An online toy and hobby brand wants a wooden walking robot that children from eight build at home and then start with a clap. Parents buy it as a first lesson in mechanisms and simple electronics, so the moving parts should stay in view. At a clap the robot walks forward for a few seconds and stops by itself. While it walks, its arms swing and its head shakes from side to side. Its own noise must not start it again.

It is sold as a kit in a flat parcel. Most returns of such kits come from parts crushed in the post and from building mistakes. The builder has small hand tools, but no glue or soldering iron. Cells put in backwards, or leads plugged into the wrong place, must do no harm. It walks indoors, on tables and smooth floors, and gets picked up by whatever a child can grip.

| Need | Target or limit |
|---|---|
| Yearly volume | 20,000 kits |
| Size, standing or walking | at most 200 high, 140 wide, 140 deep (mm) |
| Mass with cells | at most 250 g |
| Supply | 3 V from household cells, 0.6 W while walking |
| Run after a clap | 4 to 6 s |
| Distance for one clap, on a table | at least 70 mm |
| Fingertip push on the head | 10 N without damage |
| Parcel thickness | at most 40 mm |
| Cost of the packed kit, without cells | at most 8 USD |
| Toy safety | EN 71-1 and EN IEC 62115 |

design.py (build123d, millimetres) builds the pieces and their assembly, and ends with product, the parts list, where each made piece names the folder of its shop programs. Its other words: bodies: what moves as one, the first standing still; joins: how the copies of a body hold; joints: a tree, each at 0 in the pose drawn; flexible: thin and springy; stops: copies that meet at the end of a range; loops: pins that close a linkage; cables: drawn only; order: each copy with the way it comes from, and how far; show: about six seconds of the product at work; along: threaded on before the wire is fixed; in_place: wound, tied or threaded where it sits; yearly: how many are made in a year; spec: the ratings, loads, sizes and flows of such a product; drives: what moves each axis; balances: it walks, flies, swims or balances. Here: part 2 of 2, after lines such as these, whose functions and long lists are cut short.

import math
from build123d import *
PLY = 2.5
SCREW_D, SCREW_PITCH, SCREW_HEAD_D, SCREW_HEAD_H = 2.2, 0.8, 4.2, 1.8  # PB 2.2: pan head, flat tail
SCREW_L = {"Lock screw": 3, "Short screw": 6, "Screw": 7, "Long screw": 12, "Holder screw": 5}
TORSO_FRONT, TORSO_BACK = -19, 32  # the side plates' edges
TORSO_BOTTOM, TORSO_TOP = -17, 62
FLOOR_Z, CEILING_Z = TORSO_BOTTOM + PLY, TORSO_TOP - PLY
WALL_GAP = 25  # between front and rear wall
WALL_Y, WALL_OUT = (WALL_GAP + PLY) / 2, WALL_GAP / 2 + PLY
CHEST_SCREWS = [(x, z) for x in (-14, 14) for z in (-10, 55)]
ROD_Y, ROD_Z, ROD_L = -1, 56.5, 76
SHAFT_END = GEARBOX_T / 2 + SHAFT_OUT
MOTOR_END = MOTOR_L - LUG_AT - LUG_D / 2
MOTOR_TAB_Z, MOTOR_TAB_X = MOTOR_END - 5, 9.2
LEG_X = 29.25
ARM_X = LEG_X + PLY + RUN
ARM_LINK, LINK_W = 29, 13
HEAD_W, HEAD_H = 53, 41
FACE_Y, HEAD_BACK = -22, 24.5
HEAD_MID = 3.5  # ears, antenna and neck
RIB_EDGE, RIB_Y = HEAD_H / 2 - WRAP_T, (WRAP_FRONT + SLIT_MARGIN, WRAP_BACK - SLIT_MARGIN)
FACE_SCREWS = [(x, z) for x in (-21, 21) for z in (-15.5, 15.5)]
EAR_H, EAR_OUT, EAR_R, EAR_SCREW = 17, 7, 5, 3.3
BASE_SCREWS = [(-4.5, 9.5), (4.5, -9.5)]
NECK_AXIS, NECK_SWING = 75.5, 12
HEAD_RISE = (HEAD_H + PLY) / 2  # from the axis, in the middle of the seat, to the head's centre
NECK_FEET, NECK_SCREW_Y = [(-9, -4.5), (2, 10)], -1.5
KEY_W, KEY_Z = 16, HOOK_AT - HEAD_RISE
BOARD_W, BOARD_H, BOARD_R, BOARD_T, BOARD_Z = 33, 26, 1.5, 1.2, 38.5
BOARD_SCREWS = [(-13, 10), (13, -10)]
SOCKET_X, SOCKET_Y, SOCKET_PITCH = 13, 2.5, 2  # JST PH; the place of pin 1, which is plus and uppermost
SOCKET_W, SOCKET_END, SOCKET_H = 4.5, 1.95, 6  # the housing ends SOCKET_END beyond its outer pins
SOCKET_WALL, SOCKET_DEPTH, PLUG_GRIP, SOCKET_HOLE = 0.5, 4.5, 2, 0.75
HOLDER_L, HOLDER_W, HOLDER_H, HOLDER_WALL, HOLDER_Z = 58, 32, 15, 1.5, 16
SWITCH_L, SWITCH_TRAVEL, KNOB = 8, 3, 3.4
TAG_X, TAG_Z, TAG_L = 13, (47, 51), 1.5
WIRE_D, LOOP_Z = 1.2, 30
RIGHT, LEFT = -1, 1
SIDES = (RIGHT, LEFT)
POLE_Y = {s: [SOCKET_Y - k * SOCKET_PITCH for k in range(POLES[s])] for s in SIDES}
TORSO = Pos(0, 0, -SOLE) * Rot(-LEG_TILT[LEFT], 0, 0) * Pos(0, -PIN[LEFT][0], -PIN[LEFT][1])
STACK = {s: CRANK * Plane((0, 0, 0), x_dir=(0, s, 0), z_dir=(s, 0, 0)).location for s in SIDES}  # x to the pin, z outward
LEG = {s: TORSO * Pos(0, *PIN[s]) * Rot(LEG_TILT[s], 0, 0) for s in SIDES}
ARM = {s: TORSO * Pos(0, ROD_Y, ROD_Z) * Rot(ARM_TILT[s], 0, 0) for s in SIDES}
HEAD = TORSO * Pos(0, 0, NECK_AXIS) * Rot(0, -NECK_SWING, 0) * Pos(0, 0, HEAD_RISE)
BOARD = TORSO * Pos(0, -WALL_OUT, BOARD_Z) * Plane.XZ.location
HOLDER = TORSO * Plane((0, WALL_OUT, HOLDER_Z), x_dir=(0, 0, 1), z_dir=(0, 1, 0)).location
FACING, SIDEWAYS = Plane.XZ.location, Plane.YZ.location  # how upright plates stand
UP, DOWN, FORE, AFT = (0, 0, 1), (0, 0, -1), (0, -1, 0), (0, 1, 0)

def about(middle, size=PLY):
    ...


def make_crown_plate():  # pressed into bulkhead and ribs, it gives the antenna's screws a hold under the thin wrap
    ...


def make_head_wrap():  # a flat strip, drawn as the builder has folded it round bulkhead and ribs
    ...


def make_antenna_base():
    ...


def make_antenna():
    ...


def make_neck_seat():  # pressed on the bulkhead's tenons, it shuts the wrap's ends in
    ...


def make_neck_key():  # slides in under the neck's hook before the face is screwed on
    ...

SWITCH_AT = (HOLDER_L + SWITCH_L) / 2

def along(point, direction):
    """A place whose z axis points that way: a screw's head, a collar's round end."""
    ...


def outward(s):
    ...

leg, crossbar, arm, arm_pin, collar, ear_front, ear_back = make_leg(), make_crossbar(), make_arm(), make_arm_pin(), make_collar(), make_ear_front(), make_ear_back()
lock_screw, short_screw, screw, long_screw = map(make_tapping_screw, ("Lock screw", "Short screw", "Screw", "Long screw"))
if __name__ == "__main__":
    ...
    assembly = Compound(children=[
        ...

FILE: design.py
        HEAD * Pos(0, 0, RIB_EDGE - PLY / 2) * make_crown_plate(),  # Crown plate-1
        HEAD * make_head_wrap(),  # Head wrap-1
        *[HEAD * Pos(0, HEAD_MID - PLY, 0) * Rot(0, 90 - 90 * s, 0) * FACING * ear_front for s in SIDES],  # Ear front
        *[HEAD * Pos(0, HEAD_MID + PLY, 0) * Rot(0, 90 - 90 * s, 0) * FACING * ear_back for s in SIDES],  # Ear back
        HEAD * Pos(0, HEAD_MID, HEAD_RISE) * make_antenna_base(),  # Antenna base-1
        HEAD * Pos(0, HEAD_MID, HEAD_H / 2 + PLY) * FACING * make_antenna(),  # Antenna-1
        HEAD * Pos(0, HEAD_MID, -HEAD_RISE) * make_neck_seat(),  # Neck seat-1
        HEAD * Pos(0, 0, KEY_Z) * make_neck_key(),  # Neck key-1
        *[BOARD * Pos(x, y, BOARD_T) * short_screw for x, y in BOARD_SCREWS],  # Short screw
        *[HEAD * along((x, FACE_Y, z), FORE) * short_screw for x, z in FACE_SCREWS],  # Short screw
        *[TORSO * along((0, s * WALL_Y, TORSO_BOTTOM), DOWN) * screw for s in SIDES],  # Screw
        TORSO * along((0, -WALL_Y, TORSO_TOP), UP) * screw,  # Screw-3
        TORSO * along((0, NECK_SCREW_Y, CEILING_Z), DOWN) * screw,  # Screw-4
        *[STACK[s] * Pos(0, 0, SHAFT_END + PLY) * screw for s in SIDES],  # Screw
        *[HEAD * along((s * (HEAD_W / 2 + EAR_SCREW), HEAD_MID - 1.5 * PLY, 0), FORE) * screw for s in SIDES],  # Screw
        *[HEAD * along((x, HEAD_MID + y, HEAD_H / 2 + PLY), UP) * screw for x, y in BASE_SCREWS],  # Screw
        *[TORSO * along((x, TORSO_FRONT - PLY, z), FORE) * long_screw for x, z in CHEST_SCREWS],  # Long screw
    ])


# ---- The product
def spot(frame, x, y, z):
    return list((frame * Pos(x, y, z)).position)


def way(frame, direction):
    return list((frame * Pos(direction)).position - frame.position)


def copies(piece, *numbers):
    return [f"{piece}-{n}" for n in numbers]


def put(names, frame, direction, travel):
    return {"put": names if isinstance(names, list) else [names], "from": way(frame, direction), "travel": travel}


def plywood(name, finish):
    return {"folder": name.lower().replace(" ", "_"), "material": "plywood", "finish": finish}


def self_tapper(name, form, words, head=0):
    length = SCREW_L[name]
    return {"bought": f"tapping screw {form} {SCREW_D} x {length}, {words}, flat tail", "material": "case-hardened steel", "finish": "nickel",
            "threads": [{"male": True, "d": SCREW_D, "pitch": -SCREW_PITCH, "from": [0, 0, -head], "to": [0, 0, -length]}]}


def lead(colour, *points):
    return {"d": WIRE_D, "finish": f"{colour} pvc", "through": [["torso", spot(TORSO, *point), way(TORSO, heading)] for point, heading in points]}


ORANGE, RED, SCREEN = "#ec8a36 paint", "#c4282c paint", "#23232b paint"
GEARMOTOR = "TT gear motor 1:120, 3-6 V, 80 rpm, shaft on both sides"
BATTERY_HOLDER = "battery holder 2 x AA with slide switch and pull ribbon, 66 x 32 x 15, leads, 3 V 1 A"
ACROSS = [1, 0, 0]
NAMED = {RIGHT: ("right", 1), LEFT: ("left", 2)}
PLUG_Y = SOCKET_H + PLUG_GRIP - WALL_OUT
PLUS_Z, MINUS_Z = BOARD_Z + SOCKET_Y, {s: BOARD_Z + POLE_Y[s][-1] for s in SIDES}


def crank_steps(s):
    side, n = NAMED[s]
    return [{"group": f"{side} crank", "steps": [
                {"put": [f"Crank cover-{n}"]},
                *[put(name, TORSO, outward(-s), 5) for name in (f"Crank disc-{n}", f"Hub cap-{n}", *copies("Keyed hub", 2 * n, 2 * n - 1))],
                put(copies("Long screw", 2 * n - 1, 2 * n), TORSO, outward(-s), 15)]},
            put(f"@{side} crank", TORSO, outward(s), 12),
            put(f"Screw-{n + 4}", TORSO, outward(s), 16)]


def limb_steps(s):
    side, n = NAMED[s]
    return [put(f"Collar-{n}", TORSO, outward(s), 20),
            put(f"Collar-{n + 2}", TORSO, outward(s), 16),
            {"group": f"{side} leg", "steps": [
                {"put": [f"Leg-{n}"]},
                put(f"Leg bush-{n}", TORSO, outward(-s), 6),
                put(copies("Crossbar", 2 * n - 1, 2 * n), TORSO, outward(s), 30),
                put(f"Lock screw-{2 * n - 1}", LEG[s], FORE, 12),
                put(f"Lock screw-{2 * n}", LEG[s], AFT, 12),
                put(f"Arm-{n}", TORSO, outward(s), 5),
                put(f"Arm pin-{n}", TORSO, outward(s), 14),
                put(f"Collar-{n + 6}", TORSO, outward(-s), 8),
                put(f"Collar-{n + 8}", TORSO, outward(s), 10)]},
            put(f"@{side} leg", TORSO, outward(s), 40),
            put(f"Crank pin-{n}", TORSO, outward(s), 18),
            put(f"Collar-{n + 4}", TORSO, outward(s), 8)]


def stride(step):
    """Half a turn of the crank. In its first third the head falls over to the side of the foot that lifts."""
    return [{"move": {"crank": 180 * step + 60, "neck": 0 if step % 2 else -2 * NECK_SWING}, "seconds": 0.28, "steady": True},
            {"move": {"crank": 180 * (step + 1)}, "seconds": 0.56, "steady": True}]


product = {
    "name": "Clap-started plywood walking robot",
    "yearly": 20000,
    "pieces": {
        **{name: plywood(name, ORANGE) for name in (
            "Chest plate", "Side plate", "Front wall", "Rear wall", "Top plate", "Bottom plate", "Motor plate", "Neck", "Spanner", "Keyed hub", "Hub cap",
            "Crank disc", "Crank cover", "Leg", "Crossbar", "Arm", "Front frame", "Bulkhead", "Rear plate", "Head tie", "Head rib", "Crown plate",
            "Antenna base", "Antenna", "Neck seat", "Neck key")},
        **{name: plywood(name, RED) for name in ("Spanner post", "Ear front", "Ear back")},
        "Face plate": plywood("Face plate", SCREEN),
        "Head wrap": {**plywood("Head wrap", ORANGE), "flexible": True},  # its slit corners are living hinges
        "Shoulder rod": {"folder": "shoulder_rod", "material": "spring steel", "finish": "nickel"},
        "Arm pin": {"folder": "arm_pin", "material": "spring steel", "finish": "nickel"},
        "Collar": {"folder": "collar", "material": "TPU", "finish": "#ff5f2e plastic"},
        "Crank pin": {"folder": "crank_pin", "material": "cold-heading steel C10C", "finish": "nickel"},
        "Leg bush": {"folder": "leg_bush", "material": "acetal (POM)", "finish": "#ff5f2e plastic"},
        "Sound board": {"folder": "sound_board", "material": "FR4", "finish": "green"},
        "Gearbox": {"bought": GEARMOTOR, "material": "abs", "finish": "yellow plastic", "grams": 11},
        "Motor can": {"bought": GEARMOTOR, "material": "zinc steel", "finish": "zinc steel", "grams": 17},
        "Motor strap": {"bought": GEARMOTOR, "material": "pc", "finish": "clear", "grams": 0.4, "flexible": True},
        "Motor shaft": {"bought": GEARMOTOR, "material": "nylon", "finish": "white plastic", "grams": 1},
        "Battery holder": {"bought": BATTERY_HOLDER, "material": "pp", "finish": "black plastic", "grams": 9},
        "Holder contacts": {"bought": BATTERY_HOLDER, "material": "steel, nickel plated", "finish": "nickel", "grams": 1.5},
        "Holder spring": {"bought": BATTERY_HOLDER, "material": "spring steel, nickel plated", "finish": "nickel", "grams": 0.15, "flexible": True},
        "Holder ribbon": {"bought": BATTERY_HOLDER, "material": "fabric", "finish": "black fabric", "grams": 0.05, "flexible": True},
        "Switch knob": {"bought": BATTERY_HOLDER, "material": "pp", "finish": "grey plastic", "grams": 0.1},
        "Cell": {"bought": "CELL AA", "grams": 23},
        "Microphone": {"bought": "electret microphone 4015, 4 x 1.5, surface mount for reflow, 2 V 0.3 mA", "material": "aluminium", "finish": "aluminium", "grams": 0.1},
        "Socket": {"bought": "JST PH board socket B2B-PH-K-S, 2 poles, 2 A", "material": "nylon, tinned brass pins", "finish": "white plastic", "grams": 0.15},
        "Plug": {"bought": "JST PH lead plug PHR-2, 2 poles, 2 A", "material": "nylon", "finish": "white plastic", "grams": 0.1},
        "Motor socket": {"bought": "JST PH board socket B3B-PH-K-S, 3 poles, 2 A", "material": "nylon, tinned brass pins", "finish": "white plastic", "grams": 0.2},
        "Motor plug": {"bought": "JST PH lead plug PHR-3, 3 poles, 2 A", "material": "nylon", "finish": "white plastic", "grams": 0.15},
        **{name: self_tapper(name, "PB", "pan head") for name in ("Lock screw", "Short screw", "Screw", "Long screw")},
        "Holder screw": self_tapper("Holder screw", "KB", "countersunk", head=(SCREW_HEAD_D - SCREW_D) / 2),
        "Motor bolt": {"bought": "ISO7045 M3x28"},
        "Motor nut": {"bought": "ISO10511 M3"},
    },
    "bodies": {
        "torso": ["Front wall-1"],
        "crank": ["Motor shaft-1", *copies("Keyed hub", 1, 2, 3, 4), *copies("Hub cap", 1, 2), *copies("Crank disc", 1, 2), *copies("Crank cover", 1, 2),
                  *copies("Long screw", 1, 2, 3, 4), *copies("Screw", 5, 6), *copies("Crank pin", 1, 2)],
        **{f"{side} leg": [f"Leg-{n}", f"Leg bush-{n}", *copies("Crossbar", 2 * n - 1, 2 * n), *copies("Lock screw", 2 * n - 1, 2 * n)] for side, n in NAMED.values()},
        **{f"{side} arm": [f"Arm-{n}", f"Arm pin-{n}", *copies("Collar", n + 6, n + 8)] for side, n in NAMED.values()},
        "head": ["Bulkhead-1", "Face plate-1", "Front frame-1", "Rear plate-1", "Head tie-1", *copies("Head rib", 1, 2), "Crown plate-1", "Head wrap-1", *copies("Ear front", 1, 2),
                 *copies("Ear back", 1, 2), "Antenna base-1", "Antenna-1", "Neck seat-1", "Neck key-1", *copies("Short screw", 3, 4, 5, 6), *copies("Screw", 7, 8, 9, 10)],
        "switch": ["Switch knob-1"],
    },
    "joins": [
        *[[wall, f"{plate}-{n}", "press"] for wall in ("Front wall-1", "Rear wall-1") for plate in ("Side plate", "Motor plate") for n in (1, 2)],
        *[[name, "Top plate-1", "press"] for name in ("Rear wall-1", "Neck-1", "Spanner post-1", "Spanner post-2")],
        *[["Shoulder rod-1", name, "press"] for name in copies("Collar", *range(1, 7))],
        *[[f"Arm pin-{n}", name, "press"] for n in (1, 2) for name in (f"Arm-{n}", *copies("Collar", n + 6, n + 8))],
        *[["Motor shaft-1", name, "press"] for name in copies("Keyed hub", 1, 2, 3, 4)],
        *[[f"Crank pin-{n}", name, "press"] for n in (1, 2) for name in (f"Crank disc-{n}", f"Hub cap-{n}", f"Keyed hub-{2 * n}")],
        *[[name, f"Leg-{n}", "press"] for n in (1, 2) for name in (f"Leg bush-{n}", *copies("Crossbar", 2 * n - 1, 2 * n))],
        *[[name, "Spanner-1", "press"] for name in copies("Spanner post", 1, 2)],
        *[["Head tie-1", name, "press"] for name in ("Front frame-1", "Rear plate-1")],
        *[[bar, name, "press"] for bar in ("Head tie-1", "Crown plate-1") for name in ("Bulkhead-1", *copies("Head rib", 1, 2))],
        ["Bulkhead-1", "Neck seat-1", "press"],
        *[[name, "Sound board-1", "solder"] for name in ("Microphone-1", "Socket-1", "Motor socket-1")],
        *[[*pair, "press"] for pair in (("Plug-1", "Socket-1"), ("Motor plug-1", "Motor socket-1"))],  # a friction latch
        *[[name, "Battery holder-1", "snap"] for name in copies("Cell", 1, 2)],
    ],
    "joints": [
        {"name": "crank", "type": "hinge", "on": "torso", "moves": "crank", "at": spot(TORSO, 0, 0, 0), "axis": ACROSS},
        *[{"name": f"{side} crank pin", "type": "hinge", "on": "crank", "moves": f"{side} leg", "at": spot(LEG[s], s * LEG_X, 0, 0), "axis": ACROSS} for s, (side, _) in NAMED.items()],
        *[{"name": f"{side} shoulder", "type": "hinge", "on": "torso", "moves": f"{side} arm", "at": spot(ARM[s], s * ARM_X, 0, 0), "axis": ACROSS} for s, (side, _) in NAMED.items()],
        # The waddle throws the head from stop to stop. Its centre stands 24 over shoulders 2.5 wide, so it leaves its 12 degree stop at 9 degrees of roll,
        # and a step rolls the torso by atan(2 x THROW / 60) = 11.3. No leg touches it.
        # The neck has no pin: the seat rocks on the edges of its shoulders, and sinks 0.3 as it comes upright
        {"name": "neck", "type": "hinge", "on": "torso", "moves": "head", "at": spot(TORSO, 0, HEAD_MID, NECK_AXIS), "axis": way(TORSO, FORE),
         "range": [-2 * NECK_SWING, 0]},
        {"name": "switch", "type": "slide", "on": "torso", "moves": "switch", "at": spot(HOLDER, SWITCH_AT, 0, HOLDER_H), "axis": ACROSS, "range": [0, SWITCH_TRAVEL]},
    ],
    "stops": [
        *[{"joint": "neck", "at": end, "between": ["Bulkhead-1", "Neck-1"]} for end in (-2 * NECK_SWING, 0)],
        *[{"joint": "switch", "at": end, "between": ["Switch knob-1", "Battery holder-1"]} for end in (0, SWITCH_TRAVEL)],
    ],
    "loops": [
        *[{"type": "slot", "between": [f"{side} leg", "torso"], "at": spot(TORSO, s * LEG_X, ROD_Y, ROD_Z), "axis": ACROSS, "along": way(LEG[s], UP)} for s, (side, _) in NAMED.items()],
        *[{"type": "slot", "between": [f"{side} leg", f"{side} arm"], "at": spot(ARM[s], s * LEG_X, ARM_LINK, 0), "axis": ACROSS, "along": way(LEG[s], AFT)} for s, (side, _) in NAMED.items()],
    ],
    # At 3 V the gearmotor gives 40 rpm and stalls at 0.085 N m; a quarter of that is its rating. Walking on a table asks 0.008, and 0.02 at most.
    "drives": [{"joint": "crank", "by": ["Gearbox-1", "Motor shaft-1"], "rated": 0.021, "peak": 0.085, "speed": 240}],
    "balances": True,  # it walks without control, rolling about 11 degrees on to the raised foot's crossbars at each step
    # One rail: 3 V from two AA cells, 0.2 A walking and 1 A at stall, through the holder's switch, which is also the stop.
    # Holder tags -> red and black lead -> Plug-1 -> J1 of the sound board -> resettable fuse F1 (1.1 A) -> MOSFET Q4 (4 A), which blocks reversed cells.
    # Each lead has a loop, so that the board comes out of the chest far enough to be unplugged.
    # Microphone: soldered on the board, into its amplifier and timer, both held off at switch-on. Lamp: on the board.
    # Motor: MOSFET Q2 (5.7 A) -> the outer poles of J2 -> Motor plug-1 -> red and black lead -> the can's tabs. No lead crosses a joint.
    # The motor's plug is too wide for J1, and the battery's, forced into J2, meets only one wired pin.
    "cables": [
        *[lead(colour, ((TAG_X, WALL_OUT - TAG_L, tag), FORE), ((TAG_X, WALL_GAP / 2 - 2, tag), FORE), ((x, 6, tag - 6), DOWN), ((x, 6, LOOP_Z + 4), DOWN),
               ((x, 2, LOOP_Z), FORE), ((x, -2, LOOP_Z + 4), UP), ((SOCKET_X, PLUG_Y, pole), FORE))
          for colour, tag, pole, x in zip(("black", "red"), TAG_Z, (MINUS_Z[LEFT], PLUS_Z), about(SOCKET_X + 0.5, 2))],
        lead("red", ((-MOTOR_TAB_X, 0, MOTOR_TAB_Z), (-0.6, 0.8, 0)), ((-SOCKET_X + 1, 6, MOTOR_TAB_Z - 3.5), DOWN), ((-SOCKET_X, 1, PLUS_Z), FORE), ((-SOCKET_X, PLUG_Y, PLUS_Z), FORE)),
        lead("black", ((MOTOR_TAB_X, 0, MOTOR_TAB_Z), (0, 0.6, 0.8)), ((3, 5, MOTOR_END + 1.5), outward(RIGHT)), ((-6, 7, MOTOR_END + 1.5), outward(RIGHT)),
             ((-SOCKET_X, 9.5, MOTOR_TAB_Z - 2), DOWN), ((-SOCKET_X, 2, MINUS_Z[RIGHT]), FORE), ((-SOCKET_X, PLUG_Y, MINUS_Z[RIGHT]), FORE)),
    ],
    "order": [
        {"put": ["Gearbox-1", "Motor can-1", "Motor strap-1", "Motor shaft-1"]},
        *[put(f"Motor plate-{n}", TORSO, outward(s), 12) for s, (_, n) in NAMED.items()],
        put(copies("Motor bolt", 1, 2), TORSO, outward(RIGHT), 32),
        put(copies("Motor nut", 1, 2), TORSO, outward(LEFT), 8),
        {"group": "front wall", "steps": [
            {"put": ["Sound board-1"]},
            put("Microphone-1", TORSO, FORE, 5),
            put(["Socket-1", "Motor socket-1"], TORSO, AFT, 6),
            put("Front wall-1", TORSO, AFT, 10),
            put(copies("Short screw", 1, 2), TORSO, FORE, 9)]},
        put("@front wall", TORSO, FORE, 12),
        put(["Plug-1", "Motor plug-1"], TORSO, AFT, 30),
        {"group": "rear wall", "steps": [
            {"put": ["Battery holder-1", "Holder contacts-1", *copies("Holder spring", 1, 2), "Holder ribbon-1", "Switch knob-1"]},
            put("Rear wall-1", TORSO, FORE, 5),
            put(copies("Holder screw", 1, 2), TORSO, AFT, 24)]},
        put("@rear wall", TORSO, AFT, 10),
        *[put(f"Side plate-{n}", TORSO, outward(s), 6) for s, (_, n) in NAMED.items()],
        put("Bottom plate-1", TORSO, DOWN, 6),
        put(copies("Screw", 1, 2), TORSO, DOWN, 9),
        {"group": "top", "steps": [
            {"put": ["Top plate-1"]},
            put(["Neck-1", *copies("Spanner post", 1, 2)], TORSO, UP, 6),
            put("Screw-4", TORSO, DOWN, 9),
            put("Spanner-1", TORSO, AFT, 6)]},
        put("@top", TORSO, UP, 8),
        put("Screw-3", TORSO, UP, 9),
        put("Chest plate-1", TORSO, FORE, 5),
        put(copies("Long screw", 5, 6, 7, 8), TORSO, FORE, 15),
        *crank_steps(RIGHT),
        *crank_steps(LEFT),
        put("Shoulder rod-1", TORSO, outward(RIGHT), 62),
        *limb_steps(RIGHT),
        *limb_steps(LEFT),
        {"group": "head", "steps": [
            {"put": ["Head tie-1"]},
            put("Bulkhead-1", HEAD, FORE, 28),
            put("Head rib-1", HEAD, FORE, 10),
            put("Head rib-2", HEAD, AFT, 10),
            put("Front frame-1", HEAD, FORE, 6),
            put("Rear plate-1", HEAD, AFT, 6),
            put("Crown plate-1", HEAD, UP, 6),
            {"put": ["Head wrap-1"], "in_place": "wound"},  # the flat strip is laid on the crown, folded down over the ears and hooked on the tenons
            put("Neck seat-1", HEAD, DOWN, 5),
            put("Antenna-1", HEAD, UP, 5),
            put("Antenna base-1", HEAD, UP, 20),
            put(copies("Screw", 9, 10), HEAD, UP, 10),
            put(copies("Ear back", 1, 2), HEAD, AFT, 22),
            put(copies("Ear front", 1, 2), HEAD, FORE, 25),
            put(copies("Screw", 7, 8), HEAD, FORE, 30)]},
        put("@head", TORSO, UP, 25),
        put("Neck key-1", HEAD, FORE, 28),
        put("Face plate-1", HEAD, FORE, 5),
        put(copies("Short screw", 3, 4, 5, 6), HEAD, FORE, 9),
        put(copies("Cell", 1, 2), TORSO, AFT, 20),
    ],
    "show": [{"move": {"switch": SWITCH_TRAVEL}, "seconds": 0.5}, {"light": True, "seconds": 0.5}, *[move for step in range(6) for move in stride(step)]],
    "spec": {"size": [115, None, 175], "grams": 175, "volts": 3, "watts": 0.6},
}
